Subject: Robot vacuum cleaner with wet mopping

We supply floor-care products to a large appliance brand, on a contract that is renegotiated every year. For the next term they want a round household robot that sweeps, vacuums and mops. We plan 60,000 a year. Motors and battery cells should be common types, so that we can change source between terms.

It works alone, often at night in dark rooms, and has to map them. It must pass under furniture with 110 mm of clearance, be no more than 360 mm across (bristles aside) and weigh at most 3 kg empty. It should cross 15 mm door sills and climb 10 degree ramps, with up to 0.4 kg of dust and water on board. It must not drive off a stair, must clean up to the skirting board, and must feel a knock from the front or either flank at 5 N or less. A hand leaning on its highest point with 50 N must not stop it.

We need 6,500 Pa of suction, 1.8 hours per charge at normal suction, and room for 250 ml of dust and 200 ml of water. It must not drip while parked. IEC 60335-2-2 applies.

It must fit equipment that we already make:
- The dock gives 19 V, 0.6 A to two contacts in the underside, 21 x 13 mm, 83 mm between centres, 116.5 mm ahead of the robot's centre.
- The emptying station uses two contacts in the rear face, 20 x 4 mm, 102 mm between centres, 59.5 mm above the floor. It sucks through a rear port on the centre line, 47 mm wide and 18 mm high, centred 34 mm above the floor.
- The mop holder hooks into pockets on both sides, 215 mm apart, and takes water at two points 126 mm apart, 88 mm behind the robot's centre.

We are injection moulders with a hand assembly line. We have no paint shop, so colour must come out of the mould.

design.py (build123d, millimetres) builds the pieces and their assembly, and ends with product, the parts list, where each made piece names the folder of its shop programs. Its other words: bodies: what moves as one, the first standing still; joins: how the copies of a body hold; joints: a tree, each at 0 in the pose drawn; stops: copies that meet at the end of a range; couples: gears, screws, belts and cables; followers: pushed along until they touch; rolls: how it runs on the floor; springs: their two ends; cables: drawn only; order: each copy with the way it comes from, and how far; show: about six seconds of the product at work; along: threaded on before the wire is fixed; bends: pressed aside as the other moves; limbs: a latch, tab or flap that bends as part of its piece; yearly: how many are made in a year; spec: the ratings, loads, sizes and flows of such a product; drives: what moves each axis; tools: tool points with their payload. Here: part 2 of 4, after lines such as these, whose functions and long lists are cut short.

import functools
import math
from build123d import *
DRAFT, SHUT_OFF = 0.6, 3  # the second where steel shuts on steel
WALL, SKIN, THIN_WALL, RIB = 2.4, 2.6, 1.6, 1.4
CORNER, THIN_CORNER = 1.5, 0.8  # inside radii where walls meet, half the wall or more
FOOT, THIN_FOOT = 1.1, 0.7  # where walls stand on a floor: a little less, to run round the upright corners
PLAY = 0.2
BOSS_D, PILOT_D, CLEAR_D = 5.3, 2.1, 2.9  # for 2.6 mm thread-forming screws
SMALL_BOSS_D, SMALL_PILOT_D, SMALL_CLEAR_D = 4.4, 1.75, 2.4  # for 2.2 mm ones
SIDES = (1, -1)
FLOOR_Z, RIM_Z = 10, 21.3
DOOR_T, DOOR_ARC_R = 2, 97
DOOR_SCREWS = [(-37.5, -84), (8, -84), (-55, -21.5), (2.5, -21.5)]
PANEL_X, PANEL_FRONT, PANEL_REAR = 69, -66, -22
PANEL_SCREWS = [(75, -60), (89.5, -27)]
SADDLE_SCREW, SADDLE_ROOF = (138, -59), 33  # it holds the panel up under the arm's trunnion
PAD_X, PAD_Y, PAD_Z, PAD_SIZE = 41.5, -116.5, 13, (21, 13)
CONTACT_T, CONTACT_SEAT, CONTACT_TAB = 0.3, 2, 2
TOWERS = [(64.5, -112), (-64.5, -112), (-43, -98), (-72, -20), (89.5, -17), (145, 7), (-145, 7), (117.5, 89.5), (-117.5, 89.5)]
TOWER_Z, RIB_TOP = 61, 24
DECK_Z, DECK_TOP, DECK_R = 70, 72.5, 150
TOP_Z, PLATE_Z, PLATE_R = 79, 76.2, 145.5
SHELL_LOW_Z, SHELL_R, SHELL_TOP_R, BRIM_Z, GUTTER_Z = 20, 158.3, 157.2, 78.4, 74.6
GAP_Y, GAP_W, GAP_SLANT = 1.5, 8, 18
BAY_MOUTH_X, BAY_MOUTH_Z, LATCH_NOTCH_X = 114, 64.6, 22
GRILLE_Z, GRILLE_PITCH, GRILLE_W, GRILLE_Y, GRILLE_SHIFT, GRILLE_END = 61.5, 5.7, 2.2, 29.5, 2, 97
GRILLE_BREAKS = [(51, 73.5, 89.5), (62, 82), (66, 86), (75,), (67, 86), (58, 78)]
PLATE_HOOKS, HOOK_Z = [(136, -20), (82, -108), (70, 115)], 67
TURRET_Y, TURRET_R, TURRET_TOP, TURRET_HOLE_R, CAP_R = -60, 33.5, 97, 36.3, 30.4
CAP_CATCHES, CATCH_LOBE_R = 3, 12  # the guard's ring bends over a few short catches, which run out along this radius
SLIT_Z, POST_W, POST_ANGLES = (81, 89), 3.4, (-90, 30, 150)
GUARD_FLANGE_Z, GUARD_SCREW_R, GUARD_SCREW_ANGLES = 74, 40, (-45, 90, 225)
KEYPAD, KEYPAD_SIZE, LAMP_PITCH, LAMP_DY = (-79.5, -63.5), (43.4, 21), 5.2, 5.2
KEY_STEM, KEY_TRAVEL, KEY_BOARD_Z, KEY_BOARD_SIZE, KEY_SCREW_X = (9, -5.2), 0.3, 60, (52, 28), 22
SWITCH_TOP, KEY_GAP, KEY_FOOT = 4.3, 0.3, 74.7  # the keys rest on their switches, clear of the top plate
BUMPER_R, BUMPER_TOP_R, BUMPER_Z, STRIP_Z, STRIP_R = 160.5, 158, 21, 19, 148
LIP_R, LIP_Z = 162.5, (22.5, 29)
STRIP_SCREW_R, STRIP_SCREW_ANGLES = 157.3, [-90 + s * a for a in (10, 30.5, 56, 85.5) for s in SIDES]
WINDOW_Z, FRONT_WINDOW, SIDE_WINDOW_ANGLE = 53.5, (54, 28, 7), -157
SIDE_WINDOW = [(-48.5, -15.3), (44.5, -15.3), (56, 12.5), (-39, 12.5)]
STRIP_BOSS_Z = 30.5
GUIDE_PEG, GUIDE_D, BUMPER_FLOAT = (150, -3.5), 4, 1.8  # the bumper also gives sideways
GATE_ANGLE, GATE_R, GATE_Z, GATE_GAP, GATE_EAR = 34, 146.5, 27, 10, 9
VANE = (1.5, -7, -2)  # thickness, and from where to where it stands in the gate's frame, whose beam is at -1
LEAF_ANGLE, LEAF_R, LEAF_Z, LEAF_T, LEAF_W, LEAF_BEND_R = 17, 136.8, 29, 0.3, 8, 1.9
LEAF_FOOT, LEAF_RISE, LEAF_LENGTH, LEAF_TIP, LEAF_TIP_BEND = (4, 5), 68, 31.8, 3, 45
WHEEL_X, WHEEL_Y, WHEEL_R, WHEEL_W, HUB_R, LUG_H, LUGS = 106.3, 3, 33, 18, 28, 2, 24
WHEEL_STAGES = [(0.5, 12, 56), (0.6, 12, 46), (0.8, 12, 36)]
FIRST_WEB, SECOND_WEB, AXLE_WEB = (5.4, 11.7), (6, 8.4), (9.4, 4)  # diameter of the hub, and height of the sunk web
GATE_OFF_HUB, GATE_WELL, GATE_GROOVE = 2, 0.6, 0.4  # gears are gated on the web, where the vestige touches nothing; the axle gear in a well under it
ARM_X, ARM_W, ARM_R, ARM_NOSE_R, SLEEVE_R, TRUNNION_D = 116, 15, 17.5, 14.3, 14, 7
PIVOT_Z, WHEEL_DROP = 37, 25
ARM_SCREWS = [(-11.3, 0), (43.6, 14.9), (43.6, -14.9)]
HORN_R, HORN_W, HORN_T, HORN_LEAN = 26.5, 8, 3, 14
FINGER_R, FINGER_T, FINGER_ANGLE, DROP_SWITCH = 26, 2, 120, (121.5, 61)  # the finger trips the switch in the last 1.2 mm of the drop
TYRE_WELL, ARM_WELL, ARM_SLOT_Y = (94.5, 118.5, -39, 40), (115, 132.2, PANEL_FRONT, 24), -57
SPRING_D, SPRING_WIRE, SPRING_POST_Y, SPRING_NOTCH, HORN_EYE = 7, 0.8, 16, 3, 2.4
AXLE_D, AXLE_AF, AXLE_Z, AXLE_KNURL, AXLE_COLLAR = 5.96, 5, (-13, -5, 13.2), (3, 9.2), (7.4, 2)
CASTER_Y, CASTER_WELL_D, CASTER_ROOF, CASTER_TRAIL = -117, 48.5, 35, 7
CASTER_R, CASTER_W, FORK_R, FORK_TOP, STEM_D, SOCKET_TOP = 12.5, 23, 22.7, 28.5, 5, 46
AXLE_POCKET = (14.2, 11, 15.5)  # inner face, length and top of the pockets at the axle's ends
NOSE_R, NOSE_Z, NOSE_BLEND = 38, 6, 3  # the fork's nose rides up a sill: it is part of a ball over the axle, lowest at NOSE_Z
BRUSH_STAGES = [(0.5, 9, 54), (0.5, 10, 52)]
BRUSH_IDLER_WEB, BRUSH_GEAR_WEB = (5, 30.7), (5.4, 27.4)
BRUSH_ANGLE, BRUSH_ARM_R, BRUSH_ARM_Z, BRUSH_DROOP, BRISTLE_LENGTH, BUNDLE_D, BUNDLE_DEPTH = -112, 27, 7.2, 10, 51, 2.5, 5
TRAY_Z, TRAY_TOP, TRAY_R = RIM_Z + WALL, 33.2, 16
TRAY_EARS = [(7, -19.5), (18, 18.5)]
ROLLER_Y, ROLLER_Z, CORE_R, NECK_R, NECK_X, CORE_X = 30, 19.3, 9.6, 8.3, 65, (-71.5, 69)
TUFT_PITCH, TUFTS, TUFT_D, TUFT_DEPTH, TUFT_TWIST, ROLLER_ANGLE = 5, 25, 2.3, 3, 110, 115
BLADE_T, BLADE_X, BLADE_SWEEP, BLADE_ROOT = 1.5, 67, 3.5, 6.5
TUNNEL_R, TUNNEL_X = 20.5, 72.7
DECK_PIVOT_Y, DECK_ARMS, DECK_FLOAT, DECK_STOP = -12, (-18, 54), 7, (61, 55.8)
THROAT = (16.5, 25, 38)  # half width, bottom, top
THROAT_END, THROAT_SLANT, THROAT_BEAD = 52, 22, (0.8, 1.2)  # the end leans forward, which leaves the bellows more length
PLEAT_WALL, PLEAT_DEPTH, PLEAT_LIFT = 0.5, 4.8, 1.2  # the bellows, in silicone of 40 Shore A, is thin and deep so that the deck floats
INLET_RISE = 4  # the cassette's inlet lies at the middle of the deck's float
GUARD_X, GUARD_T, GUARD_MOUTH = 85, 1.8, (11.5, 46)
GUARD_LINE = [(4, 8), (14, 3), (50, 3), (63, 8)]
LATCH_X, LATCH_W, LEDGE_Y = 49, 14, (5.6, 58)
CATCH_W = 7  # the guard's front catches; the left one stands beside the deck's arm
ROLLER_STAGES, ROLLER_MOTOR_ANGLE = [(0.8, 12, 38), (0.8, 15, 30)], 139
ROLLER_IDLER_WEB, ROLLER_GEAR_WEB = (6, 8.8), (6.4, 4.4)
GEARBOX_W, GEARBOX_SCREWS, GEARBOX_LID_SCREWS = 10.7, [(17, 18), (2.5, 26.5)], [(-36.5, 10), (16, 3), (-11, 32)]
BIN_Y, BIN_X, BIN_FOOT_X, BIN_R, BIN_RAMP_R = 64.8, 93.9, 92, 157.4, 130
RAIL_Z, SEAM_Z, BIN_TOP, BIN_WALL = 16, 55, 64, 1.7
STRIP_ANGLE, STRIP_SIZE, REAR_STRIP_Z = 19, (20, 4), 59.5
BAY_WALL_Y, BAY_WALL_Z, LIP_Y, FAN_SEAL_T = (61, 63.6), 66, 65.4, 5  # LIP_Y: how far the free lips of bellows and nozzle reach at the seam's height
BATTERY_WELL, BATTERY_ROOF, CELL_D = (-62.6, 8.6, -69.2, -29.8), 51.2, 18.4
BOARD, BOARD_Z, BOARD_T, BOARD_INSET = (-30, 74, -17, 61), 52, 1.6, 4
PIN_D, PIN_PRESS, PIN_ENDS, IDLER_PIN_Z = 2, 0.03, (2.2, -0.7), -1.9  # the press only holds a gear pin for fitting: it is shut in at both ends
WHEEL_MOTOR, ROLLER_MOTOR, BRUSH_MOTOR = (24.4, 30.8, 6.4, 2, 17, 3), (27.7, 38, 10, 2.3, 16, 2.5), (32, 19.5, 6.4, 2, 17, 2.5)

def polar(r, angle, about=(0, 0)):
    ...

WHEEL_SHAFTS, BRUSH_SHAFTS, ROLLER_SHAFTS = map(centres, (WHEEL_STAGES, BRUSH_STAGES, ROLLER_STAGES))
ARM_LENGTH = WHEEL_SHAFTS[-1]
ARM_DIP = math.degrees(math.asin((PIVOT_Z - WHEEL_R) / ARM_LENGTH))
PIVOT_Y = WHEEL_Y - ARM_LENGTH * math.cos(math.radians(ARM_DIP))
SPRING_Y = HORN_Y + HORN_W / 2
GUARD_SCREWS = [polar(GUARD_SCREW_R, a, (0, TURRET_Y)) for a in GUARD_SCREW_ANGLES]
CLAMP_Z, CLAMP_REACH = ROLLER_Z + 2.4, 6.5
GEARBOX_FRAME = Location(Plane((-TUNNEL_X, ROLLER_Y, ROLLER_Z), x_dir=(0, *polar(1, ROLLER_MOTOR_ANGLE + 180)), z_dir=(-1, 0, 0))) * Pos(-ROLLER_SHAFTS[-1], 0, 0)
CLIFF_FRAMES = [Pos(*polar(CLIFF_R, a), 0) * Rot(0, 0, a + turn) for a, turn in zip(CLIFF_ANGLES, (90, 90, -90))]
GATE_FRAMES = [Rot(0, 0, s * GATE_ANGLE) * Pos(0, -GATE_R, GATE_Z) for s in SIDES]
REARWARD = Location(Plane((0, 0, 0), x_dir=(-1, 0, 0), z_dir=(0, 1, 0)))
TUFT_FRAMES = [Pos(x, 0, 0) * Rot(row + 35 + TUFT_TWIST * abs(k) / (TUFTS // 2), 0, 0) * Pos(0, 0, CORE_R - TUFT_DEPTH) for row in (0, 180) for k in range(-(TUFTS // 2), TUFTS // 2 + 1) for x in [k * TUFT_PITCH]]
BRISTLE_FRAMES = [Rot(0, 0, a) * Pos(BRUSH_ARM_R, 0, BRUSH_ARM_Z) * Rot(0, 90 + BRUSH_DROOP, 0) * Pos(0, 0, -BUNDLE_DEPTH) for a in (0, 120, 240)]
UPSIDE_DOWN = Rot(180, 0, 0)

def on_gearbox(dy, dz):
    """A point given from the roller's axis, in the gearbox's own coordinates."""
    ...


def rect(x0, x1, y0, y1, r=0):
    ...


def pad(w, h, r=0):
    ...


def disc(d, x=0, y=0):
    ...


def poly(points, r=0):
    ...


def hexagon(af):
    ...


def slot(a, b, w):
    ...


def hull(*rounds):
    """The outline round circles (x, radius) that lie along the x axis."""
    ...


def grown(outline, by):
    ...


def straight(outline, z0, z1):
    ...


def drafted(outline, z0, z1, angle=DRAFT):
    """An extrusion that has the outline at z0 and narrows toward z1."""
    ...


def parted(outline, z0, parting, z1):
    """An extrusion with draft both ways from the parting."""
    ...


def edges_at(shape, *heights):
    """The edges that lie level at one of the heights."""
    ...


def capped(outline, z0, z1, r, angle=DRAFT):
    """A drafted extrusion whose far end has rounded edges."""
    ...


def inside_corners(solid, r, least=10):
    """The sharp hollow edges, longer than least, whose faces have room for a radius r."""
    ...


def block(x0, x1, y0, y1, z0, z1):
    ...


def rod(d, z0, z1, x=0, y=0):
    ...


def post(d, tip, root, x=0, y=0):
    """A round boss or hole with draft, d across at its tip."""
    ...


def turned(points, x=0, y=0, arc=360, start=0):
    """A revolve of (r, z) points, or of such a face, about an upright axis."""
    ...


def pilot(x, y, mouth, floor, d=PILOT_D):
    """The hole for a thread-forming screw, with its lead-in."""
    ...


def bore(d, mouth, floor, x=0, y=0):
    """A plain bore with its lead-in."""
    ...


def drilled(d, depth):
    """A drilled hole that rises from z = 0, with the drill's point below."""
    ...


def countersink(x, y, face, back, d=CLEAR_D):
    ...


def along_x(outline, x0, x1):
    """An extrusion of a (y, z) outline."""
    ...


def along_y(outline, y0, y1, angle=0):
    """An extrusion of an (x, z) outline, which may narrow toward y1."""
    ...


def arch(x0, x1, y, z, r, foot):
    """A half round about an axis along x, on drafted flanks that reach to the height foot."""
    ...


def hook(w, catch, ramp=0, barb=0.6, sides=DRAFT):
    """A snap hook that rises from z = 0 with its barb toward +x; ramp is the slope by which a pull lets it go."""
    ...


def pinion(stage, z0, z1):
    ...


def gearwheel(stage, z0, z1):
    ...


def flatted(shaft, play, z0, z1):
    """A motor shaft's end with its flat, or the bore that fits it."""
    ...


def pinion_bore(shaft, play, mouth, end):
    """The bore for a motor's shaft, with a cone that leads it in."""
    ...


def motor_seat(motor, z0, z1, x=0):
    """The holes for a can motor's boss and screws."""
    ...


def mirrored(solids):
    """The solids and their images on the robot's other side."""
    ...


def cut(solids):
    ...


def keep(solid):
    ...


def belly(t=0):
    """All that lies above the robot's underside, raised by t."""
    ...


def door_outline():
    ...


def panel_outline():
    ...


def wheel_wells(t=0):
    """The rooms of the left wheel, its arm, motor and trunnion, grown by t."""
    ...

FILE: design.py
def make_battery_door():
    with BuildPart() as door:
        extrude(Pos(0, 0, FLOOR_Z) * door_outline(), amount=DOOR_T, dir=(0, 0, 1))
        x0, x1, y0, y1 = BATTERY_WELL
        add([block(x, x + RIB, y0 + 0.6, y1 - 0.6, FLOOR_Z + DOOR_T, FLOOR_Z + DOOR_T + 0.8) for x in (x0 + 8, (x0 + x1) / 2, x1 - 12)])
        cut([countersink(x, y, FLOOR_Z, FLOOR_Z + DOOR_T) for x, y in DOOR_SCREWS])
    return door.part


def make_left_wheel_panel():
    x, y = SADDLE_SCREW
    with BuildPart() as panel:
        add(drafted(grown(panel_outline(), -PLAY), FLOOR_Z - 1, FLOOR_Z + WALL))
        add(wheel_wells(-0.3)[1:])
        add(drafted(rect(TYRE_WELL[0], ARM_X, PIVOT_Y, TYRE_WELL[2] + 6), FLOOR_Z - 1, FLOOR_Z + WALL))
        keep(belly())
        with BuildPart(mode=Mode.PRIVATE) as room:
            add(belly(WALL))
            cut(drafted(rect(ARM_X - 8, ARM_X - 5, PIVOT_Y - 10, PIVOT_Y + 9), FLOOR_Z, PIVOT_Z))  # saddle under the motor's sleeve
            cut(drafted(rect(ARM_X + ARM_W + 0.8, ARM_X + ARM_W + 3.1, PIVOT_Y - 3, PIVOT_Y + 3), FLOOR_Z, PIVOT_Z - 2))  # and under the trunnion
            cut(drafted(rect(ARM_X + 1, ARM_X + ARM_W + 2.5, PANEL_FRONT + 0.6, PANEL_FRONT + 2.4), FLOOR_Z, PIVOT_Z - 8))
            cut(drafted(rect(ARM_X + ARM_W + 0.8, ARM_X + ARM_W + 3.1, PANEL_FRONT + 1.5, PIVOT_Y), FLOOR_Z, SADDLE_ROOF - 1))
        cut(room.part)
        add(post(SMALL_BOSS_D + 0.6, RIM_Z + WALL, RIM_Z + 1, x, y))
        cut(countersink(x, y, RIM_Z, RIM_Z + WALL, SMALL_CLEAR_D))
        cut([arch(ARM_X - 10, ARM_X - 2, PIVOT_Y, PIVOT_Z, SLEEVE_R + PLAY, 60), arch(ARM_X + ARM_W - 1, 140, PIVOT_Y, PIVOT_Z, TRUNNION_D / 2 + PLAY / 2, 60)])
        cut([straight(rect(*TYRE_WELL, 3), 0, 40), block(ARM_X - 1, ARM_X + ARM_W + 0.6, ARM_SLOT_Y, 40, 0, 40), block(ARM_X, 140, PIVOT_Y + 4, 40, 0, 40)])
        cut([countersink(*at, FLOOR_Z, FLOOR_Z + WALL) for at in PANEL_SCREWS])
    return panel.part


def make_right_wheel_panel():
    with BuildPart() as panel:
        add(make_left_wheel_panel())
        mirror(about=Plane.YZ, mode=Mode.REPLACE)
    return panel.part


def contact_slots(size):
    return [block(s * (size[0] / 2 - 1.1), s * (size[0] / 2 + 0.3), -leg_width(size) / 2 - 0.1, leg_width(size) / 2 + 0.1, -1, CONTACT_SEAT + 1) for s in SIDES]


def leg_width(size):
    return min(size[1] - 2, 5)


def contact(size, folded=True):
    """A contact plate under z = 0 whose legs pass through its seat and are folded over behind it."""
    half, t, r = size[0] / 2, CONTACT_T, CONTACT_T
    x, top = half - t / 2, CONTACT_SEAT + t / 2
    free = CONTACT_TAB - (2 - math.pi / 2) * (r + t / 2)
    path = [(x - CONTACT_TAB, top), (x, top), (x, -t / 2)] if folded else [(x, top + free), (x, -t / 2)]
    with BuildPart() as plate:
        with BuildSketch(Plane.XZ):
            with BuildLine():
                FilletPolyline(*path, *((-a, b) for a, b in path[::-1]), radius=r + t / 2)
                offset(amount=t / 2, side=Side.BOTH, kind=Kind.INTERSECTION)
            make_face()
            ends = [(s * (x - CONTACT_TAB - t / 2), top) if folded else (s * x, top + free + t / 2) for s in SIDES]
            with Locations(*ends):
                Rectangle(t if folded else 2 * t, 2 * t if folded else t, mode=Mode.SUBTRACT)
        extrude(amount=leg_width(size) / 2, both=True)
        add(straight(pad(size[0] - 2, size[1], 0.8), -t, 0))
    return plate.part


def make_charging_pad():
    return contact(PAD_SIZE)


def make_rear_strip():
    return contact(STRIP_SIZE)


# ---------------------------------------------------------------- upper shell, top plate, turret and keys
def ahead_of_gap(shift=0):
    """All that lies ahead of the slanted gap between bumper and shell."""
    y = lambda z: GAP_Y + shift + (BRIM_Z - z) * math.tan(math.radians(GAP_SLANT))
    return along_x(poly([(-250, -20), (y(-20), -20), (y(110), 110), (-250, 110)]), -250, 250)


def brim(r_low, z_low, r_top, inner):
    """The section of a side wall with its rounded brim and the gutter round the top plate."""
    nook = (r_top - SKIN, BRIM_Z - 2.7)
    face = poly([(r_low, z_low), (r_top, BRIM_Z), (r_top - 3, BRIM_Z), (147, GUTTER_Z), *inner, nook, (r_low - SKIN, z_low)])
    face = face.fillet_2d(SKIN / 2, face.vertices().sort_by_distance(nook)[:1])
    return face.fillet_2d(1.2, face.vertices().group_by(Axis.Y)[-1])


def grille_slots():
    slots = []
    for row, breaks in enumerate(GRILLE_BREAKS):
        y, z = GRILLE_Y + row * GRILLE_SHIFT, GRILLE_Z - row * GRILLE_PITCH
        stops = [y + 2, *breaks, GRILLE_END + 1]
        slots += [disc(GRILLE_W, y, z), *(slot((a + 2, z), (b - 2, z), GRILLE_W) for a, b in zip(stops, stops[1:]))]
    return [along_x(outline, 110, 190) for outline in slots]


def bay_mouth():
    """The opening for the cassette, and the notch for its button."""
    def opening(half, top, y, r, angle):
        foot = half + top * math.tan(math.radians(angle))
        return along_y(poly([(-foot, 0), (foot, 0), (half, top), (-half, top)], r), y, 200)
    return [opening(BAY_MOUTH_X, BAY_MOUTH_Z, 100, 1.5, DRAFT), opening(LATCH_NOTCH_X, DECK_Z, 148, 0, SHUT_OFF)]


def make_upper_shell():
    key_x, key_y = KEYPAD
    stems = [(key_x + s * KEY_STEM[0], key_y + KEY_STEM[1]) for s in SIDES]
    with BuildPart() as shell:
        add(turned(brim(SHELL_R, SHELL_LOW_Z, SHELL_TOP_R, [(144.8, GUTTER_Z), (144.6, DECK_Z), (146.8, DECK_Z), (147.4, GUTTER_Z - 2.3)]), start=-90))
        cut(ahead_of_gap(GAP_W))
        cut(mirrored(grille_slots()))  # the right grille, over the speaker
        cut(bay_mouth())
        with BuildSketch(Plane.XY.offset(DECK_Z)):
            Circle(PLATE_R)
            add(disc(2 * DECK_R) & rect(-160, 160, -160, 0))
        extrude(amount=DECK_TOP - DECK_Z)
        # Ribs that carry the top plate, and rails that keep the cassette down
        rib = lambda r: [(r - 0.7, DECK_TOP), (r + 0.7, DECK_TOP), (r + 0.6, PLATE_Z), (r - 0.6, PLATE_Z)]
        add([turned(rib(139)), turned(rib(48), 0, TURRET_Y), turned(rib(45), 0, 65)])
        add(mirrored([drafted(rect(55, 125, 19.3, 20.7), DECK_TOP, PLATE_Z), drafted(rect(79.3, 80.7, BIN_Y + 8, 121), DECK_Z, BIN_TOP + 0.3)]))
        add([post(BOSS_D, TOWER_Z, DECK_Z + 3 * (math.hypot(x, y) > PLATE_R + 2) + 1, x, y) for x, y in TOWERS])
        add([post(BOSS_D, DECK_Z - 5.6, DECK_Z, x, y) for x, y in GUARD_SCREWS])
        add([post(BOSS_D, KEY_BOARD_Z + BOARD_T, DECK_Z, key_x + s * KEY_SCREW_X, key_y) for s in SIDES])
        add([post(6, DECK_Z - 2.5, DECK_Z, x, y).fuse(post(6, DECK_TOP + 2.5, DECK_TOP, x, y)) for x, y in stems])
        add([drafted(rect(key_x + s * x, key_x + s * (x + RIB), key_y - 11, key_y - 0.3), DECK_TOP, KEY_FOOT - 0.7) for s in SIDES for x in (1, 17)])  # the keys' stops
        add(mirrored([drafted(rect(x + 0.1, x + 1.9, y - 3.6, y + 3.6), DECK_Z, HOOK_Z) for x, y in PLATE_HOOKS]))
        cut([pilot(x, y, TOWER_Z, TOWER_Z + 9) for x, y in TOWERS])
        cut([pilot(x, y, DECK_TOP, DECK_Z - 5.6) for x, y in GUARD_SCREWS])
        cut([pilot(key_x + s * KEY_SCREW_X, key_y, KEY_BOARD_Z + BOARD_T, DECK_Z - 1) for s in SIDES])
        cut([post(3.2, DECK_Z - 2.5, DECK_TOP + 2.5, x, y) for x, y in stems])
        cut([rod(2 * CAP_R + 1, DECK_Z, DECK_TOP, 0, TURRET_Y), straight(Pos(key_x, key_y + LAMP_DY) * pad(15, 4, 1), DECK_Z, DECK_TOP)])
        cut(mirrored([block(x - 3, x + 0.1, y - 3.6, y + 3.6, DECK_Z, DECK_TOP) for x, y in PLATE_HOOKS]))
    return shell.part


def keypad_outline(by=0):
    w, h = KEYPAD_SIZE
    return slot((-(w - h) / 2, 0), ((w - h) / 2, 0), h + 2 * by)


def make_top_plate():
    with BuildPart() as plate:
        with BuildSketch(Plane.XY.offset(PLATE_Z)):
            Circle(PLATE_R)
            with Locations((0, TURRET_Y)):
                Circle(TURRET_HOLE_R, mode=Mode.SUBTRACT)
        extrude(amount=TOP_Z - PLATE_Z)
        chamfer(plate.edges().group_by(Axis.Z)[-1], 0.4)
        cut(straight(Pos(*KEYPAD) * keypad_outline(PLAY), PLATE_Z, TOP_Z))
        add(mirrored([Pos(x, y, PLATE_Z) * UPSIDE_DOWN * hook(7, PLATE_Z - HOOK_Z) for x, y in PLATE_HOOKS]))
    return plate.part


def turret_slits():
    """The three slits between the guard's posts, open outward."""
    r = POST_W / 2 / math.sin(math.radians(60))
    slit = straight(poly([(r, 0), polar(70, -60, (r, 0)), (100, 0), polar(70, 60, (r, 0))]), *SLIT_Z)
    slit = slit.fillet(1.6, [e for e in slit.edges() if e.center().X < 30 and e.length > 20])
    return [slit.rotate(Axis.Z, a + 60) for a in POST_ANGLES]


def make_turret_guard():
    top, ledge, r = TURRET_TOP - 0.6, TURRET_TOP - 1.8, TURRET_R
    section = poly([(r - 2, DECK_TOP), (r + 3.5, DECK_TOP), (r + 3.5, GUARD_FLANGE_Z), (r + 2, GUARD_FLANGE_Z), (r + 1.9, TOP_Z), (r + 0.1, TOP_Z + 0.6), (r - 0.1, top),
                    (CAP_R + 0.5, top), (CAP_R + 0.3, ledge), (CAP_R - 1.9, ledge), (CAP_R - 1.9, ledge - 1.5), (r - 2.3, ledge - 1.5)])
    with BuildPart() as guard:
        add(turned(section.fillet_2d(1, [section.vertices().sort_by_distance((r, top, 0))[0]]), start=-90))
        cut(turret_slits())
        with BuildSketch(Plane.XY.offset(DECK_TOP)):
            add([slot(polar(r + 3, a), polar(GUARD_SCREW_R, a), 7) for a in GUARD_SCREW_ANGLES])
            with Locations(*(polar(GUARD_SCREW_R, a) for a in GUARD_SCREW_ANGLES)):
                Circle(CLEAR_D / 2, mode=Mode.SUBTRACT)
        extrude(amount=GUARD_FLANGE_Z - DECK_TOP)
    return guard.part


def make_turret_cap():
    ledge, r = TURRET_TOP - 1.8, CAP_R - 2
    with BuildPart() as cap:
        with BuildSketch(Plane.XZ) as section:
            add(poly([(0, TURRET_TOP), (CAP_R, TURRET_TOP), (CAP_R, ledge), (r, ledge), (r, ledge - 1.5), (r + 0.4, ledge - 1.6), (r + 0.4, ledge - 1.9), (r - 0.2, ledge - 3), (r - 1.1, ledge - 3), (r - 1.2, ledge), (0, ledge)]))
            fillet(section.vertices().sort_by_distance((CAP_R, TURRET_TOP, 0))[0], 0.7)
        revolve(axis=Axis.Z)
        with BuildSketch(Plane.XY.offset(ledge - 1.5)):  # of the bead, only the catches stay
            Circle(CAP_R)
            Circle(r, mode=Mode.SUBTRACT)
            with PolarLocations(r + 0.8 - CATCH_LOBE_R, CAP_CATCHES, 90):
                Circle(CATCH_LOBE_R, mode=Mode.SUBTRACT)
        extrude(amount=-1.5, mode=Mode.SUBTRACT)
    return cap.part


def make_indicator_strip():
    rear = rect(-30, 30, PLAY / 2, 20)
    with BuildPart() as strip:
        add([drafted(keypad_outline() & rear, PLATE_Z, TOP_Z, 1), straight(keypad_outline(1.2) & rear, PLATE_Z - 1.2, PLATE_Z)])
        cut(straight(grown(keypad_outline() & rear, -1.5), PLATE_Z - 1.2, TOP_Z - 1.5))
        add([drafted(rect(s * 10, s * 11.4, 1, 9.5), TOP_Z - 1.5, DECK_TOP) for s in SIDES])
        with Locations((0, LAMP_DY, TOP_Z)):
            with GridLocations(LAMP_PITCH, 0, 3, 1):
                Hole(0.7)
    return strip.part


def make_power_key():
    quarter = rect(PLAY, 30, -20, -PLAY / 2)
    with BuildPart() as key:
        add([drafted(keypad_outline() & quarter, PLATE_Z - KEY_GAP, TOP_Z, 1), straight(keypad_outline(1.2) & quarter, KEY_FOOT, PLATE_Z - KEY_GAP)])
        cut(straight(grown(keypad_outline() & quarter, -1.5), KEY_FOOT, TOP_Z - 1.6))
        add(post(2.95, KEY_BOARD_Z + BOARD_T + SWITCH_TOP, TOP_Z - 1.6, *KEY_STEM))
    return key.part

def make_home_key():
    with BuildPart() as key:
        add(make_power_key())
        mirror(about=Plane.YZ, mode=Mode.REPLACE)
    return key.part


# ---------------------------------------------------------------- bumper
def bumper_r(z):
    return BUMPER_R + (BUMPER_TOP_R - BUMPER_R) * (z - BUMPER_Z) / (BRIM_Z - BUMPER_Z)


def bumper_skin(outer, inner):
    """The layer between two depths under the bumper's face."""
    return turned([(bumper_r(z) - d, z) for z, d in ((30, outer), (75, outer), (75, inner), (30, inner))], start=90)


def front_window_room(by=0):
    w, h, r = FRONT_WINDOW
    return along_y(Pos(0, WINDOW_Z) * pad(w + 2 * by, h + 2 * by, r + by), -190, -140)


def side_window_room(by=0):
    """Drawn out along x, the way of its slide; the pane itself has draft."""
    corners = [(r * math.sin(math.radians(SIDE_WINDOW_ANGLE + math.degrees(u / r))), WINDOW_Z + v) for u, v in SIDE_WINDOW for r in [bumper_r(WINDOW_Z + v)]]
    outline = poly(corners, 5)
    return along_x(grown(outline, by), -190, -95) if by else Plane.YZ * drafted(outline, -108, -170)


def make_bumper():
    with BuildPart() as bumper:
        add(turned(brim(BUMPER_R, BUMPER_Z, BUMPER_TOP_R, [(144.5, GUTTER_Z), (144.5, DECK_TOP + PLAY), (147.5, DECK_TOP + PLAY)]), start=90))
        keep(ahead_of_gap())
        screws = [polar(STRIP_SCREW_R, a) for a in STRIP_SCREW_ANGLES]
        inside = turned([(0, 0), (bumper_r(0) - 1, 0), (bumper_r(80) - 1, 80), (0, 80)], start=90)
        add([post(SMALL_BOSS_D, BUMPER_Z, STRIP_BOSS_Z, x, y) & inside for x, y in screws])
        add([post(SMALL_BOSS_D + 0.3, DECK_TOP, BRIM_Z - 1.5, x, y) & inside for x, y in screws])  # shallow pads let the core pass the bosses
        cut([pilot(x, y, BUMPER_Z, BUMPER_Z + 8, SMALL_PILOT_D) for x, y in screws])
        cut([front_window_room(0.1), side_window_room(0.1)])
        cut(along_y(poly([(s * (bumper_r(z) - SKIN - 0.02), z) for s, z in ((1, STRIP_BOSS_Z), (1, DECK_TOP), (-1, DECK_TOP), (-1, STRIP_BOSS_Z))]), 0, 30))  # its ends run straight inside
    return bumper.part


def window(room):
    with BuildPart() as pane:
        add(room() & bumper_skin(0.2, SKIN))
        add(room(2) & bumper_skin(SKIN, SKIN + 1.1))
    return pane.part


def make_front_window():
    return window(front_window_room)


def make_side_window():
    return window(side_window_room)


def make_rub_strip():
    low, high = LIP_Z
    with BuildPart() as strip:
        with BuildSketch(Plane.XZ) as section:
            add(poly([(bumper_r(low), low), (LIP_R, low + 0.4), (LIP_R - 0.1, high), (bumper_r(high), high)]))
            fillet(section.vertices().sort_by(Axis.X)[-2:], 0.5)
        revolve(axis=Axis((0, 0, 0), (0, 0, -1)), revolution_arc=180)
    return strip.part


def make_bumper_strip():
    with BuildPart() as strip:
        with BuildSketch(Plane.XY.offset(STRIP_Z)):
            Circle(BUMPER_R)
            Circle(STRIP_R, mode=Mode.SUBTRACT)
            add(rect(-170, 170, GAP_Y + (BRIM_Z - BUMPER_Z) * math.tan(math.radians(GAP_SLANT)), 170), mode=Mode.SUBTRACT)
            add([f * pad(31, 17, 4) for f in CLIFF_FRAMES], mode=Mode.SUBTRACT)
            add([Rot(0, 0, a) * rect(140, 152, -15, 15, 3) for a in (-45, -135)], mode=Mode.SUBTRACT)
            add([disc(SMALL_BOSS_D + 1, s * SADDLE_SCREW[0], SADDLE_SCREW[1]) for s in SIDES], mode=Mode.SUBTRACT)
        extrude(amount=BUMPER_Z - STRIP_Z)
        keep(turned([(0, STRIP_Z), (BUMPER_R - 0.8, STRIP_Z), (BUMPER_R + 0.1, STRIP_Z + 0.9), (BUMPER_R + 0.1, 30), (0, 30)], start=90))
        add(mirrored([rod(GUIDE_D, BUMPER_Z, BUMPER_Z + 2.8, *GUIDE_PEG), GATE_FRAMES[0] * drafted(rect(-VANE[0] / 2, VANE[0] / 2, *VANE[1:]), BUMPER_Z - GATE_Z, 7)]))
        cut([countersink(*polar(STRIP_SCREW_R, a), STRIP_Z, BUMPER_Z, SMALL_CLEAR_D) for a in STRIP_SCREW_ANGLES])
    return strip.part


def make_bumper_spring():
    """A leaf that stands on its foot and leans on the bumper."""
    mid = LEAF_BEND_R + LEAF_T / 2
    with BuildPart() as leaf:
        with BuildSketch(Plane.XZ):
            with BuildLine():
                foot = Line((-LEAF_FOOT[0], LEAF_T / 2), (LEAF_FOOT[1], LEAF_T / 2))
                heel = JernArc(foot @ 1, foot % 1, mid, LEAF_RISE)
                blade = PolarLine(heel @ 1, LEAF_LENGTH, LEAF_RISE)
                knee = JernArc(blade @ 1, blade % 1, mid, LEAF_TIP_BEND)
                PolarLine(knee @ 1, LEAF_TIP, LEAF_RISE + LEAF_TIP_BEND)
            trace(line_width=LEAF_T)
        extrude(amount=LEAF_W / 2, both=True)
        cut(rod(CLEAR_D, -1, 1))
    return leaf.part


# ---------------------------------------------------------------- drive wheels: x runs from the pivot to the axle, z outward
ARM_ROOM = ARM_W - THIN_WALL


def arm_outline():
    return hull((0, ARM_NOSE_R), (WHEEL_SHAFTS[1] + 1, ARM_R), (ARM_LENGTH, ARM_R + 0.1))


def bush_seat(mouth, floor, x, d=9):
    way = math.copysign(1, floor - mouth)
    return turned([(0, mouth), (d / 2 + 0.3, mouth), (d / 2 - 0.04, mouth + 0.9 * way), (d / 2 - 0.04, floor), (0, floor)], x)


def make_left_arm_case():
    first, second = WHEEL_SHAFTS[1:3]
    eye, tip = polar(HORN_R, 90 + HORN_LEAN + ARM_DIP), polar(FINGER_R, FINGER_ANGLE + ARM_DIP)
    with BuildPart() as case:
        add(drafted(arm_outline(), ARM_ROOM, 0, 1))
        add(straight(slot((0, 0), eye, HORN_W), ARM_ROOM - HORN_T, ARM_ROOM))  # horn for the spring
        add([drafted(slot((0, 0), tip, FINGER_T), ARM_ROOM, DROP_SWITCH[0] - ARM_X - 1.5), straight(poly([(0, 0), eye, tip]), ARM_ROOM - HORN_T, ARM_ROOM)])  # finger for the drop switch
        add([drafted(rect(x - 0.9, x + 0.9, -ARM_R - 1, -ARM_R + 1.5), ARM_ROOM, 0, 1) for x in (ARM_LENGTH - 7, ARM_LENGTH - 2)])  # ribs across the underside
        cut(capped(grown(arm_outline(), -THIN_WALL), ARM_ROOM, THIN_WALL, THIN_CORNER, 1))
        add([post(SMALL_BOSS_D, ARM_ROOM, THIN_WALL, x, y) for x, y in ARM_SCREWS])
        bosses = [post(2 * SLEEVE_R - 0.15, -10, 0), post(12, -3, 0, ARM_LENGTH)]
        with BuildPart(mode=Mode.PRIVATE) as roots:  # the radii of the motor's sleeve and the bush's boss, as far as the floor reaches
            add([block(-20, ARM_LENGTH + 20, -20, 20, 0, 1), *bosses])
            fillet(inside_corners(roots.part, THIN_CORNER), THIN_CORNER)
            keep(drafted(arm_outline(), ARM_ROOM, -1, 1))
        add([*bosses, roots.part, post(4.6, 6.4, THIN_WALL, first), post(4.6, -1.5, 0, second)])
        cut([capped(disc(24.8), -10, 0, THIN_CORNER), *motor_seat(WHEEL_MOTOR, 0, THIN_WALL)])
        cut([bore(PIN_D - PIN_PRESS, mouth, z, x) for x, mouth, z in zip((first, second), (6.4, THIN_WALL), PIN_ENDS)])
        cut([bush_seat(THIN_WALL, -2.2, ARM_LENGTH), rod(6.6, -3, 0, ARM_LENGTH), rod(HORN_EYE, 0, ARM_W, *eye)])
        cut([pilot(x, y, ARM_ROOM, 4, SMALL_PILOT_D) for x, y in ARM_SCREWS])
    return case.part


def make_right_arm_case():
    with BuildPart() as case:
        add(make_left_arm_case())
        mirror(about=Plane.XZ, mode=Mode.REPLACE)
    return case.part


def gate_groove(web, x, z):
    """The ring in a lid that clears the gate of the gear under it."""
    r = web[0] / 2 + GATE_OFF_HUB
    return turned([(r - 1.5, z), (r + 1.5, z), (r + 1.1, z + GATE_GROOVE), (r - 1.1, z + GATE_GROOVE)], x)


def make_arm_lid():
    first, second = WHEEL_SHAFTS[1:3]
    with BuildPart() as lid:
        add(drafted(arm_outline(), ARM_ROOM, ARM_W))
        add([post(TRUNNION_D, ARM_W + 3, ARM_W), post(4.6, 9.9, ARM_ROOM, second), post(12, 10, ARM_ROOM, ARM_LENGTH)])
        cut([post(4, ARM_W + 1.5, ARM_ROOM), bore(PIN_D + 0.04, ARM_ROOM, ARM_W - 0.5, first), bore(PIN_D + 0.04, 9.9, ARM_ROOM, second), bush_seat(10, ARM_ROOM, ARM_LENGTH)])
        cut([countersink(x, y, ARM_W, ARM_ROOM, SMALL_CLEAR_D) for x, y in ARM_SCREWS])
        cut(gate_groove(FIRST_WEB, first, ARM_ROOM))
    return lid.part


def relief(stage, face, web):
    """The recess that leaves a gear its rim, web and hub."""
    hub_d, floor = web
    return turned([(hub_d / 2, face), (r := stage[0] * (stage[2] / 2 - 1.55) - 1.4, face), (r - 0.1, floor), (hub_d / 2 + 0.1, floor)])


def make_wheel_pinion():
    with BuildPart() as gear:
        add(pinion(WHEEL_STAGES[0], 9.8, 13.2))
        cut(pinion_bore(WHEEL_MOTOR[3], -0.05, 9.8, 13.2))
    return gear.part


def make_first_gear():
    with BuildPart() as gear:
        add([pinion(WHEEL_STAGES[1], 6.6, 10.2), gearwheel(WHEEL_STAGES[0], 10.2, 13.2)])
        cut([bore(PIN_D + 0.1, 6.6, 13.2), relief(WHEEL_STAGES[0], 13.2, FIRST_WEB)])
    return gear.part


def make_second_gear():
    with BuildPart() as gear:
        add([pinion(WHEEL_STAGES[2], THIN_WALL + 0.2, 6.9), gearwheel(WHEEL_STAGES[1], 6.9, 9.7)])
        cut([bore(PIN_D + 0.1, THIN_WALL + 0.2, 9.7), relief(WHEEL_STAGES[1], 9.7, SECOND_WEB)])
    return gear.part


def make_axle_gear():
    (collar_d, low), (seat, high) = AXLE_COLLAR, AXLE_KNURL
    with BuildPart() as gear:
        add([gearwheel(WHEEL_STAGES[2], low, 6.6), post(9.2, high, 6.6)])
        cut([bore(AXLE_D - 0.08, seat, high), rod(collar_d + PLAY, low, seat), relief(WHEEL_STAGES[2], 6.6, AXLE_WEB)])
        cut(drafted(disc(3.4, AXLE_WEB[0] / 2 + GATE_OFF_HUB), low, low + GATE_WELL, 20))
    return gear.part


def make_axle():
    end, shoulder, tip = AXLE_Z
    with BuildPart() as axle:
        with BuildSketch(Plane.XY.offset(shoulder)):
            Circle(AXLE_D / 2)
        extrude(amount=tip - shoulder)
        chamfer(axle.edges().sort_by(Axis.Z)[-1], 0.4)
        add([straight(hexagon(AXLE_AF), end, shoulder), rod(*AXLE_COLLAR, AXLE_KNURL[0])])  # the gear is pressed up to the collar
        cut([rod(2.5, end, end + 8), rod(2.05, end, end + 10)])  # tapped M2.5
    return axle.part


def make_wheel_hub():
    half, seat = WHEEL_W / 2, AXLE_Z[0] + ARM_X - WHEEL_X
    with BuildPart() as hub:
        add(parted(disc(2 * HUB_R), -half, 0, half))
        cut([post(2 * HUB_R - 3.8, s, s * half) for s in SIDES])
        add(parted(disc(9.6), seat - 1.8, 0, 6.2))
        fillet(edges_at(hub.part, *SIDES), 1)
        add([parted(rect(4, HUB_R - 1, -0.65, 0.65), -4.5, 0, 4.5).rotate(Axis.Z, a) for a in range(0, 360, 60)])
        cut([drafted(hexagon(AXLE_AF + 0.2), 6.2, seat), post(AXLE_D + 0.2, seat + 7.8, 6.2), rod(2.7, -half, seat)])
    return hub.part


def make_tyre():
    half, pitch, root = WHEEL_W / 2, 360 / LUGS, WHEEL_R - LUG_H
    with BuildSketch() as tread:
        with BuildLine():
            for at in (k * pitch for k in range(LUGS)):
                corners = [polar(r, at + part * pitch) for r, part in ((root, -0.34), (WHEEL_R, -0.27), (WHEEL_R, 0.27), (root, 0.34), (root, 0.66))]
                Line(*corners[:2])
                ThreePointArc(corners[1], polar(WHEEL_R, at), corners[2])
                Polyline(*corners[2:])
        make_face()
    with BuildPart() as tyre:
        add([drafted(tread.face(), 0, half), drafted(tread.face(), 0, -half).rotate(Axis.Z, pitch / 2)])
        cut(parted(disc(2 * HUB_R), -half, 0, half))
    return tyre.part


def coil(d, wire, length):
    with BuildPart() as spring:
        with BuildSketch():
            Circle(d / 2)
            Circle(d / 2 - wire, mode=Mode.SUBTRACT)
        extrude(amount=length)
    return spring.part


def make_wheel_spring():
    return coil(SPRING_D, SPRING_WIRE, SPRING_POST_Y - SPRING_Y)


# ---------------------------------------------------------------- caster
def fork_bowl(t=0):
    with BuildSketch() as section:
        with BuildLine():
            flat = Line((0, 8 + t), (11.5, 8 + t))
            belly_line = RadiusArc(flat @ 1, (FORK_R - 0.12 - t, 19), -(11.1 - t))
            Polyline(belly_line @ 1, (FORK_R - t, FORK_TOP), (0, FORK_TOP), flat @ 0)
        make_face()
    with BuildPart() as bowl:
        add(turned(section.face(), start=90))
        with Locations((0, CASTER_TRAIL, NOSE_Z + NOSE_R)):
            Sphere(NOSE_R - t, rotation=(0, 0, 90), mode=Mode.INTERSECT)
        fillet(bowl.edges().filter_by(GeomType.BSPLINE), NOSE_BLEND - t)
    return bowl.solid()


def make_caster_fork():
    room = rect(-CASTER_W / 2 - 0.7, CASTER_W / 2 + 0.7, CASTER_TRAIL - CASTER_R - 0.8, 30, 2)
    inner, length, top = AXLE_POCKET
    pockets = lambda t: mirrored([capped(rect(inner - t, 19.5 + t, CASTER_TRAIL - length / 2 - t, CASTER_TRAIL + length / 2 + t, 1.5), 7, top + t, THIN_CORNER)])
    with BuildPart() as fork:
        add(fork_bowl())
        cut(fork_bowl(1.8).cut(drafted(grown(room, 2), 7, FORK_TOP), *pockets(1.5)))
        add(post(STEM_D + 4, CASTER_ROOF - 1.4, FORK_TOP))
        fillet(edges_at(inside_corners(fork.part, THIN_CORNER, 12), FORK_TOP, top + 1.5), THIN_CORNER)
        cut([capped(room, 7, FORK_TOP - 2, FOOT), *pockets(0)])
        cut([rod(STEM_D - 0.06, FORK_TOP - 2, CASTER_ROOF), along_x(disc(2.95, CASTER_TRAIL, CASTER_R), -15.2, 30)])
    return fork.part


def make_caster_roller():
    half = CASTER_W / 2
    with BuildPart() as roller:
        with BuildSketch(Plane.XZ):
            with BuildLine():
                ThreePointArc((CASTER_R - 2.3, -half), (CASTER_R, 0), (CASTER_R - 2.3, half))
                Polyline((CASTER_R - 2.3, half), (9, half), (8.8, 1), (3.2, 1), (3, half), (1.68, half), (1.56, 0), (1.68, -half), (3, -half), (3.2, -1), (8.8, -1), (9, -half), (CASTER_R - 2.3, -half))
            make_face()
        revolve(axis=Axis.Z)
    return roller.part


def stem_profile():
    r, low, top = STEM_D / 2, FORK_TOP - 1.5, SOCKET_TOP + 2.5
    return [(0, low), (r - 0.3, low), (r, low + 0.3), (r, CASTER_ROOF - 1.4), (4.2, CASTER_ROOF - 1.4), (4.2, CASTER_ROOF), (r, CASTER_ROOF), (r, top - 0.4), (r - 0.4, top), (0, top)]


STEM_GROOVE = (4, SOCKET_TOP + 0.15, SOCKET_TOP + 0.9)


def make_caster_stem():
    d, low, high = STEM_GROOVE
    with BuildPart() as stem:
        add(turned(stem_profile()))
        cut(turned([(d / 2, low), (STEM_D, low), (STEM_D, high), (d / 2, high)]))
    return stem.part


# ---------------------------------------------------------------- side brush: the origin is its axis
BRUSH_MOTOR_X = BRUSH_SHAFTS[-1]
BRUSH_PIN_X, BRUSH_PIN_TOPS = BRUSH_MOTOR_X - BRUSH_SHAFTS[1], (34.5, 33.8)
BRUSH_SEAT_Z, TRAY_FLOOR, TRAY_LID_TOP = 14.5, TRAY_Z + 1.5, TRAY_TOP + THIN_WALL


def tray_outline():
    return slot((0, 0), (BRUSH_MOTOR_X, 0), 2 * TRAY_R)


def tray_ears():
    return [slot((x, math.copysign(TRAY_R + 0.5, y)), (x, y), 6.2) for x, y in TRAY_EARS]


def make_brush_case():
    with BuildPart() as tray:
        add([drafted(tray_outline(), TRAY_TOP, TRAY_Z), *(straight(ear, TRAY_TOP - THIN_WALL, TRAY_TOP) for ear in tray_ears())])
        cut(capped(grown(tray_outline(), -1.5), TRAY_TOP, TRAY_FLOOR, THIN_CORNER))
        cut([post(BOSS_D + 0.3, TRAY_TOP - THIN_WALL, TRAY_Z - 1, x, y) for x, y in TRAY_EARS])
        add([rod(13, RIM_Z - 0.4, TRAY_Z), rod(4.4, TRAY_FLOOR, TRAY_FLOOR + 0.4, BRUSH_PIN_X)])
        cut([bore(9.92, TRAY_FLOOR, TRAY_FLOOR - 3.5), rod(8.4, RIM_Z - 1, TRAY_TOP), bore(PIN_D - PIN_PRESS, TRAY_FLOOR + 0.4, TRAY_Z, BRUSH_PIN_X), *(rod(CLEAR_D, TRAY_TOP - THIN_WALL, TRAY_TOP, x, y) for x, y in TRAY_EARS)])
    return tray.part


def make_brush_lid():
    with BuildPart() as lid:
        with BuildSketch(Plane.XY.offset(TRAY_TOP)):
            add([tray_outline(), *tray_ears()])
        extrude(amount=THIN_WALL)
        add([*(post(4.6, 31.8, TRAY_TOP, x) for x in (0, BRUSH_PIN_X)), post(4.6, TRAY_LID_TOP + 0.8, TRAY_LID_TOP)])
        add(drafted(grown(tray_outline(), -1.6), TRAY_TOP, TRAY_TOP - 1.2, 15).cut(drafted(grown(tray_outline(), -2.8), TRAY_TOP, TRAY_TOP - 1.2, -1)))  # spigot
        cut([bore(PIN_D - PIN_PRESS, 31.8, BRUSH_PIN_TOPS[0]), bore(PIN_D + 0.04, 31.8, BRUSH_PIN_TOPS[1] + 0.1, BRUSH_PIN_X)])
        cut([*motor_seat(BRUSH_MOTOR, TRAY_TOP, TRAY_LID_TOP, BRUSH_MOTOR_X), *(rod(CLEAR_D, TRAY_TOP, TRAY_LID_TOP, x, y) for x, y in TRAY_EARS)])
    return lid.part


def make_brush_pinion():
    with BuildPart() as gear:
        add(pinion(BRUSH_STAGES[0], 29.3, 32.8))
        cut(pinion_bore(BRUSH_MOTOR[3], -0.05, 32.8, 29.3))
    return gear.part


def make_brush_idler():
    with BuildPart() as gear:
        add([pinion(BRUSH_STAGES[1], TRAY_FLOOR + 0.5, 29.4), gearwheel(BRUSH_STAGES[0], 29.4, 31.6)])
        cut([bore(PIN_D + 0.1, TRAY_FLOOR + 0.5, 31.6), relief(BRUSH_STAGES[0], 31.6, BRUSH_IDLER_WEB)])
    return gear.part


def make_brush_gear():
    with BuildPart() as gear:
        add([gearwheel(BRUSH_STAGES[1], TRAY_FLOOR + 0.6, 29), post(7.8, 19.5, TRAY_FLOOR + 0.6), drafted(hexagon(5.6), 19.5, BRUSH_SEAT_Z)])
        cut([pilot(0, 0, BRUSH_SEAT_Z, 24.8), bore(PIN_D + 0.1, 29, 26.3), relief(BRUSH_STAGES[1], 29, BRUSH_GEAR_WEB)])
    return gear.part


BRUSH_RIM, BRUSH_ELBOW = (12.5, RIM_Z - 0.5), (20, BRUSH_ARM_Z + 1.2)


def side_brush_moulding():
    wrist = [BRUSH_ELBOW, (BRUSH_ARM_R, BRUSH_ARM_Z)]
    side = along_y(poly([(7, 12.9), (12, 11.9), *((r, z - 2.1) for r, z in wrist), *((r, z + 2.1) for r, z in wrist[::-1]), (BRUSH_RIM[0] + 0.3, BRUSH_RIM[1]), (7, BRUSH_RIM[1])]), -5, 5)
    plan = poly([(12.55, -1.7), (19, -1.7), (20.5, -2.4), (30, -2.4), (30, 2.4), (20.5, 2.4), (19, 1.7), (12.55, 1.7)])
    arm = side & parted(plan, 3, 8, RIM_Z).fuse(drafted(rect(6, 12.8, -1.75, 1.75), RIM_Z, 8))
    with BuildPart() as brush:
        add(turned([(0, BRUSH_SEAT_Z - 2), (7.5, BRUSH_SEAT_Z - 2), (12.3, 18.5), BRUSH_RIM, (0, BRUSH_RIM[1])], start=60))
        add([arm.rotate(Axis.Z, a) for a in (0, 120, 240)])
        cut(turned([(4.8, BRUSH_SEAT_Z), (6.8, BRUSH_SEAT_Z), (10.8, 19.2), (11, RIM_Z), (0, RIM_Z), (0, 19.4), (4.7, 19.4)], start=60))
        cut([drafted(hexagon(5.75), 19.4, BRUSH_SEAT_Z), rod(CLEAR_D, 10, 15)])
    return brush.part


def make_side_brush():
    with BuildPart() as brush:
        add(side_brush_moulding())
        cut([f * drilled(BUNDLE_D, BUNDLE_DEPTH + 2) for f in BRISTLE_FRAMES])
    return brush.part


# ---------------------------------------------------------------- main roller, floating deck and guard
def under_guard(t=0):
    """All that lies under the guard's sole, raised by t."""
    line = [(y, z + t) for y, z in GUARD_LINE]
    return along_x(poly([(-40, line[0][1]), *line, (110, line[-1][1]), (110, -40), (-40, -40)]), -130, 130)


def throat_outline(by):
    half, low, high = THROAT
    return rect(-half - by, half + by, low - by, high + by, max(by, 0.8))


def throat_frame(t=0):
    """From the throat's slanted end (t = 0) to the window in the bay's wall (t = 1); x, y and z are the robot's -x, z and y."""
    return Pos(0, sum(THROAT[1:]) / 2 + t * INLET_RISE, THROAT_END + t * (BAY_WALL_Y[0] - 0.5 - THROAT_END)) * Rot(-(1 - t) * THROAT_SLANT, 0, 0)


def make_roller_deck():
    outer, end = TUNNEL_R + 2, TUNNEL_X + 2.4
    with BuildPart() as deck:
        add(arch(-TUNNEL_X - 5, end, ROLLER_Y, ROLLER_Z, outer, ROLLER_Z - 0.5))
        cut(block(-90, 90, 0, 60, 0, ROLLER_Z))
        add(drafted(rect(-TUNNEL_X - 5, end, ROLLER_Y - outer, ROLLER_Y + outer), ROLLER_Z, 3))
        add(arch(TUNNEL_X, 77, ROLLER_Y, ROLLER_Z, 10.6, ROLLER_Z - 0.5).fuse(drafted(rect(TUNNEL_X, 77, ROLLER_Y - 10.6, ROLLER_Y + 10.6), ROLLER_Z, 3)))  # seat of the end cap
        add(along_y(throat_outline(2), ROLLER_Y, BAY_WALL_Y[0]))
        high, long = THROAT_BEAD  # beads that keep the bellows on
        add([along_y(rect(-THROAT[0], THROAT[0], z, z + s * high), y - long, y + 1) for z, s in zip((THROAT[2] + 2, THROAT[1] - 2), SIDES) for y in [THROAT_END + (sum(THROAT[1:]) / 2 - z) * math.tan(math.radians(THROAT_SLANT))]])
        cut(REARWARD * throat_frame() * block(-20, 20, -14, 14, 0, 20))
        add([arch(-TUNNEL_X - 1, -TUNNEL_X + 8, ROLLER_Y + y, ROLLER_Z + z, 2.65, ROLLER_Z + 8) for y, z in GEARBOX_SCREWS])
        add(mirrored([block(LATCH_X - LATCH_W / 2 - 1, DECK_STOP[0] + 2, *LEDGE_Y, ROLLER_Z - 2, ROLLER_Z)]))  # ledges for the guard's catches and the upper stops
        fillet([e for e in edges_at(inside_corners(deck.part, THIN_CORNER, 20), ROLLER_Z - 2) if e.center().Y > ROLLER_Y], THIN_CORNER)
        for x, s in zip(DECK_ARMS, SIDES):
            add(parted(rect(x - 1.5, x + 1.5, DECK_PIVOT_Y - 3.5, ROLLER_Y - outer + 1), ROLLER_Z - 4, ROLLER_Z, ROLLER_Z + 5))
            add(along_x(disc(4.4, DECK_PIVOT_Y, ROLLER_Z), *sorted((x, x + s * 7.5))))
        cut([arch(-90, TUNNEL_X + 0.2, ROLLER_Y, ROLLER_Z, TUNNEL_R, 2), arch(TUNNEL_X - 3, 85, ROLLER_Y, ROLLER_Z, 8.6, 2)])
        cut([along_y(throat_outline(0), THROAT_END + 3, ROLLER_Y + 4, DRAFT), under_guard(GUARD_T), block(-90, -TUNNEL_X, 0, 60, 0, 60)])
        fillet(inside_corners(deck.part, THIN_CORNER).filter_by_position(Axis.X, TUNNEL_X - 0.5, TUNNEL_X + 0.5), THIN_CORNER)
        cut(block(1 - THROAT[0], THROAT[0] - 1, ROLLER_Y, ROLLER_Y + TUNNEL_R - 0.3, ROLLER_Z, THROAT[1] + 1))  # blunts the throat's lower edge
        cut([Plane.YZ * pilot(ROLLER_Y + y, ROLLER_Z + z, -TUNNEL_X, -TUNNEL_X + 6.8) for y, z in GEARBOX_SCREWS])
    return deck.part


def make_pivot_clamp():
    with BuildPart() as clamp:
        with BuildSketch():
            add(rect(-3, 3, -CLAMP_REACH - 4.5, 3.2, 1.5))
            Circle(CLEAR_D / 2, mode=Mode.SUBTRACT)
        extrude(amount=2.4)
    return clamp.part


def gearbox_outline():
    return hull((0, 13.5), (ROLLER_SHAFTS[1], 17.8), (ROLLER_SHAFTS[2], 14.4))


def make_roller_gearbox():
    idler, output = ROLLER_SHAFTS[1:]
    with BuildPart() as case:
        with BuildSketch():
            add([grown(gearbox_outline(), 0.5), disc(2 * TUNNEL_R + 4, output), *(slot(on_gearbox(y, z), on_gearbox(y * 0.6, z * 0.6), 7) for y, z in GEARBOX_SCREWS)])
        extrude(amount=2)
        cut(GEARBOX_FRAME.inverse() * under_guard(GUARD_T))
        add([drafted(gearbox_outline(), 0, GEARBOX_W, 1), *(post(SMALL_BOSS_D + 0.4, GEARBOX_W, 0, *on_gearbox(*p)) for p in GEARBOX_LID_SCREWS)])
        cut(capped(grown(gearbox_outline(), -1.4), GEARBOX_W, 2, THIN_FOOT, 0.8))
        add([post(4.9, IDLER_PIN_Z - 1.1, 0, idler), post(17, -0.6, 0, output)])
        cut([*motor_seat(ROLLER_MOTOR, 0, 2), bore(2.5 - PIN_PRESS, 2, IDLER_PIN_Z, idler), bore(14.92, 2, 0.2, output), rod(12.5, -1, 2, output)])
        cut([*(rod(CLEAR_D, 0, 2, *on_gearbox(*p)) for p in GEARBOX_SCREWS), *(pilot(*on_gearbox(*p), GEARBOX_W, 2, SMALL_PILOT_D) for p in GEARBOX_LID_SCREWS)])
    return case.part


def make_gearbox_lid():
    idler, output = ROLLER_SHAFTS[1:]
    top = GEARBOX_W + THIN_WALL
    with BuildPart() as lid:
        with BuildSketch(Plane.XY.offset(GEARBOX_W)):
            add([grown(gearbox_outline(), -0.1), *(disc(SMALL_BOSS_D + 1, *on_gearbox(*p)) for p in GEARBOX_LID_SCREWS)])
            add([disc(SMALL_CLEAR_D, *on_gearbox(*p)) for p in GEARBOX_LID_SCREWS], mode=Mode.SUBTRACT)
        extrude(amount=THIN_WALL)
        add([post(6.2, top + 3.4, top, output), post(4.9, top + 1, top, idler)])
        cut([bore(3 - PIN_PRESS, GEARBOX_W, top + 2.4, output), bore(2.54, GEARBOX_W, top - 0.1, idler), gate_groove(ROLLER_IDLER_WEB, idler, GEARBOX_W)])
    return lid.part


def make_roller_pinion():
    with BuildPart() as gear:
        add(pinion(ROLLER_STAGES[0], 6.8, 10.5))
        cut(flatted(ROLLER_MOTOR[3], 0.04, 6, 11))
    return gear.part


def make_roller_idler():
    with BuildPart() as gear:
        add([pinion(ROLLER_STAGES[1], 2.2, 7), gearwheel(ROLLER_STAGES[0], 7, 10.5)])
        cut([bore(2.6, 2.2, 10.5), relief(ROLLER_STAGES[0], 10.5, ROLLER_IDLER_WEB)])
    return gear.part


def make_roller_gear():
    with BuildPart() as gear:
        add([gearwheel(ROLLER_STAGES[1], 2.4, 6.4), rod(11.9, -0.6, 2.4), drafted(hexagon(10), -0.6, -6.2)])
        cut([post(6.8, 0.9, -6.2), bore(3.1, 6.4, 2.5), relief(ROLLER_STAGES[1], 6.4, ROLLER_GEAR_WEB)])
    return gear.part


def core_bores():
    """The hexagon that the drive gear enters, and the bore behind the bearing's seat."""
    start, end = CORE_X
    return [Plane.YZ * drafted(hexagon(10.25), start, -1, 0.55), Plane.YZ * turned([(0, end), (5.8, end), (5.48, end - 0.4), (5.48, end - 5), (5, end - 5), (4.38, 1), (0, 1)])]


def blade_outline():
    """A chevron that points the same way as the rows of tufts."""
    line = [(-BLADE_X, -BLADE_SWEEP), (0, BLADE_SWEEP), (BLADE_X, -BLADE_SWEEP)]
    return poly([*((x, y - BLADE_T / 2) for x, y in line), *((x, y + BLADE_T / 2) for x, y in line[::-1])])


def roller_core_moulding():
    with BuildPart() as core:
        with BuildSketch(Plane.YZ.offset(CORE_X[0])):
            Circle(CORE_R)
        extrude(amount=NECK_X - CORE_X[0])
        add(along_x(disc(2 * NECK_R), NECK_X, CORE_X[1]))
        cut(core_bores())
        cut([straight(blade_outline(), BLADE_ROOT, CORE_R + 1).rotate(Axis.X, a) for a in (0, 180)])
    return core.part

def make_roller_core():
    with BuildPart() as core:
        add(roller_core_moulding())
        cut([f * drilled(TUFT_D, TUFT_DEPTH + 2) for f in TUFT_FRAMES])
    return core.part


def sheet(w, h, t, r=0.5):
    with BuildPart() as blank:
        with BuildSketch():
            RectangleRounded(w, h, r)
        extrude(amount=t)
    return blank.part


SCRAPER_SIZE, FLAP_SIZE, PREFILTER_SIZE, CUSHION_SIZE = (142, 4, 1), (39, 17.5), (41, 42, 3), (56, 20, 2)


def make_roller_blade():
    with BuildPart() as blade:
        add(drafted(blade_outline(), BLADE_ROOT, ROLLER_Z, 1))
        keep(along_x(disc(2 * ROLLER_Z - 0.6), *CORE_X))
    return blade.part


def make_roller_cap():
    sole = ROLLER_Z - GUARD_LINE[1][1] - GUARD_T
    outline = (disc(17) + rect(-8.5, 8.5, -sole, 0)).face()
    with BuildPart() as cap:
        add([drafted(outline, 0, 4), post(6.6, 8, 4), turned([(0, 8), (2.51, 8), (2.51, 12.6), (2.1, 13), (0, 13)])])
        cut([drafted(grown(outline, -1.6), 0, 2.4), post(3, 7, 2.4), post(1.8, 11.5, 7)])
    return cap.part


def guard_catches():
    """Frame, width and height of the two front catches and the two latches."""
    front, rear = LEDGE_Y
    return [(Pos(s * LATCH_X, y, z) * Rot(0, 0, turn), w, ROLLER_Z - z) for s in SIDES for y, z, turn, w in ((front - 0.1, 8.6, 90, CATCH_W), (rear + 0.1, 7.4, -90, LATCH_W))]


def catch_windows():
    return [f * drafted(rect(-0.2, 1.5, -w / 2 - 0.4, w / 2 + 0.4), -6, high) for f, w, high in guard_catches()]


def make_roller_guard():
    sole = GUARD_LINE[1][1]
    with BuildPart() as guard:
        with BuildSketch(Plane.YZ):
            add(poly([*GUARD_LINE, *((y, z + GUARD_T) for y, z in GUARD_LINE[::-1])]))
        extrude(amount=GUARD_X, both=True)
        cut([straight(rect(-TUNNEL_X + 0.7, TUNNEL_X - 0.7, *GUARD_MOUTH, 1), 0, 12), *catch_windows()])
        add(mirrored([along_x(poly([(17, sole), (20, sole - 1.2), (47, sole - 1.2), (50, sole)]), 76, 81)]))  # skids
        add(mirrored([block(LATCH_X - 9, LATCH_X + 9, 59.5, 61, 5, 7.6)]))  # thumb bars of the latches
        cut(mirrored([block(LATCH_X - 12, LATCH_X + 12, 61, 64, 0, 12)]))  # room for a fingertip behind them
        add([f * hook(w, high, ramp=int(w == LATCH_W), sides=SHUT_OFF) for f, w, high in guard_catches()])  # each latch lets go at a pull of 10 N
        add(drafted(rect(77.2, 79, ROLLER_Y - 7, ROLLER_Y + 7), sole + GUARD_T, 13))  # keeps the end cap in
    return guard.part


def make_scraper():
    return sheet(*SCRAPER_SIZE)


LIP_FRAME = Pos(0, SEAM_Z, LIP_Y) * Rot(-DRAFT, 0, 0)  # the bellows' lip leans as the tub's wall does, and is pressed alike all round


def bellows_skins():
    """The outer and inner sections: a sleeve that is hooked over the throat's beads, two pleats, a groove for the wall and a lip for the cassette. z is the robot's y."""
    (half, low, high), (bead, long), (wall_in, wall_out) = THROAT, THROAT_BEAD, (BAY_WALL_Y[0] + 0.1, BAY_WALL_Y[1])

    def slanted(t, by, along=0, lift=0):
        stretch = 1 / math.cos(math.radians((1 - t) * THROAT_SLANT))
        return Pos(0, 0, along) * throat_frame(t) * Pos(0, lift) * pad(2 * (half + by), (high - low + 2 * by) * stretch, max(by, 1.9))

    upright = lambda stations: [Pos(0, INLET_RISE, z) * throat_outline(by) for z, by in stations]
    lip = lambda by: LIP_FRAME * Pos(0, INLET_RISE - SEAM_Z) * throat_outline(by)
    folds = [(k / 4, PLEAT_DEPTH * (k % 2), PLEAT_LIFT * (k % 2)) for k in range(1, 5)]  # deeper above, where the length is
    land = (-PLEAT_WALL, PLEAT_WALL)  # the back of each fold is flat, which keeps the wall even
    outer = [slanted(t, by + PLEAT_WALL, along, lift) for t, by, lift in folds for along in (land if by else [0])]
    inner = [slanted(t, by, along, lift) for t, by, lift in folds for along in ([0] if by else land)]
    outside = [slanted(0, 3.6, -2.6), slanted(0, 3.6, 0.2 - PLEAT_WALL), *outer,
               *upright([(wall_in - 0.55, 4.1), (wall_in, 4.1), (wall_in + 0.02, 3.5), (wall_out, 3.5), (wall_out + 0.02, 4.4), (wall_out + 0.4, 4.6)]), lip(6.6)]
    inside = [slanted(0, 1.9, -2.6), slanted(0, 1.9, -long - 0.1), slanted(0, 2 + bead, -long - 0.05), slanted(0, 2 + bead, 0.2), *inner,
              *upright([(wall_out, 2.2), (wall_out + 0.6, 3.6)]), lip(5.5)]
    return [outside, inside]


def make_bellows():
    outside, inside = bellows_skins()
    with BuildPart() as bellows:
        loft(outside, ruled=True)
        loft(inside, ruled=True, mode=Mode.SUBTRACT)
    return bellows.part
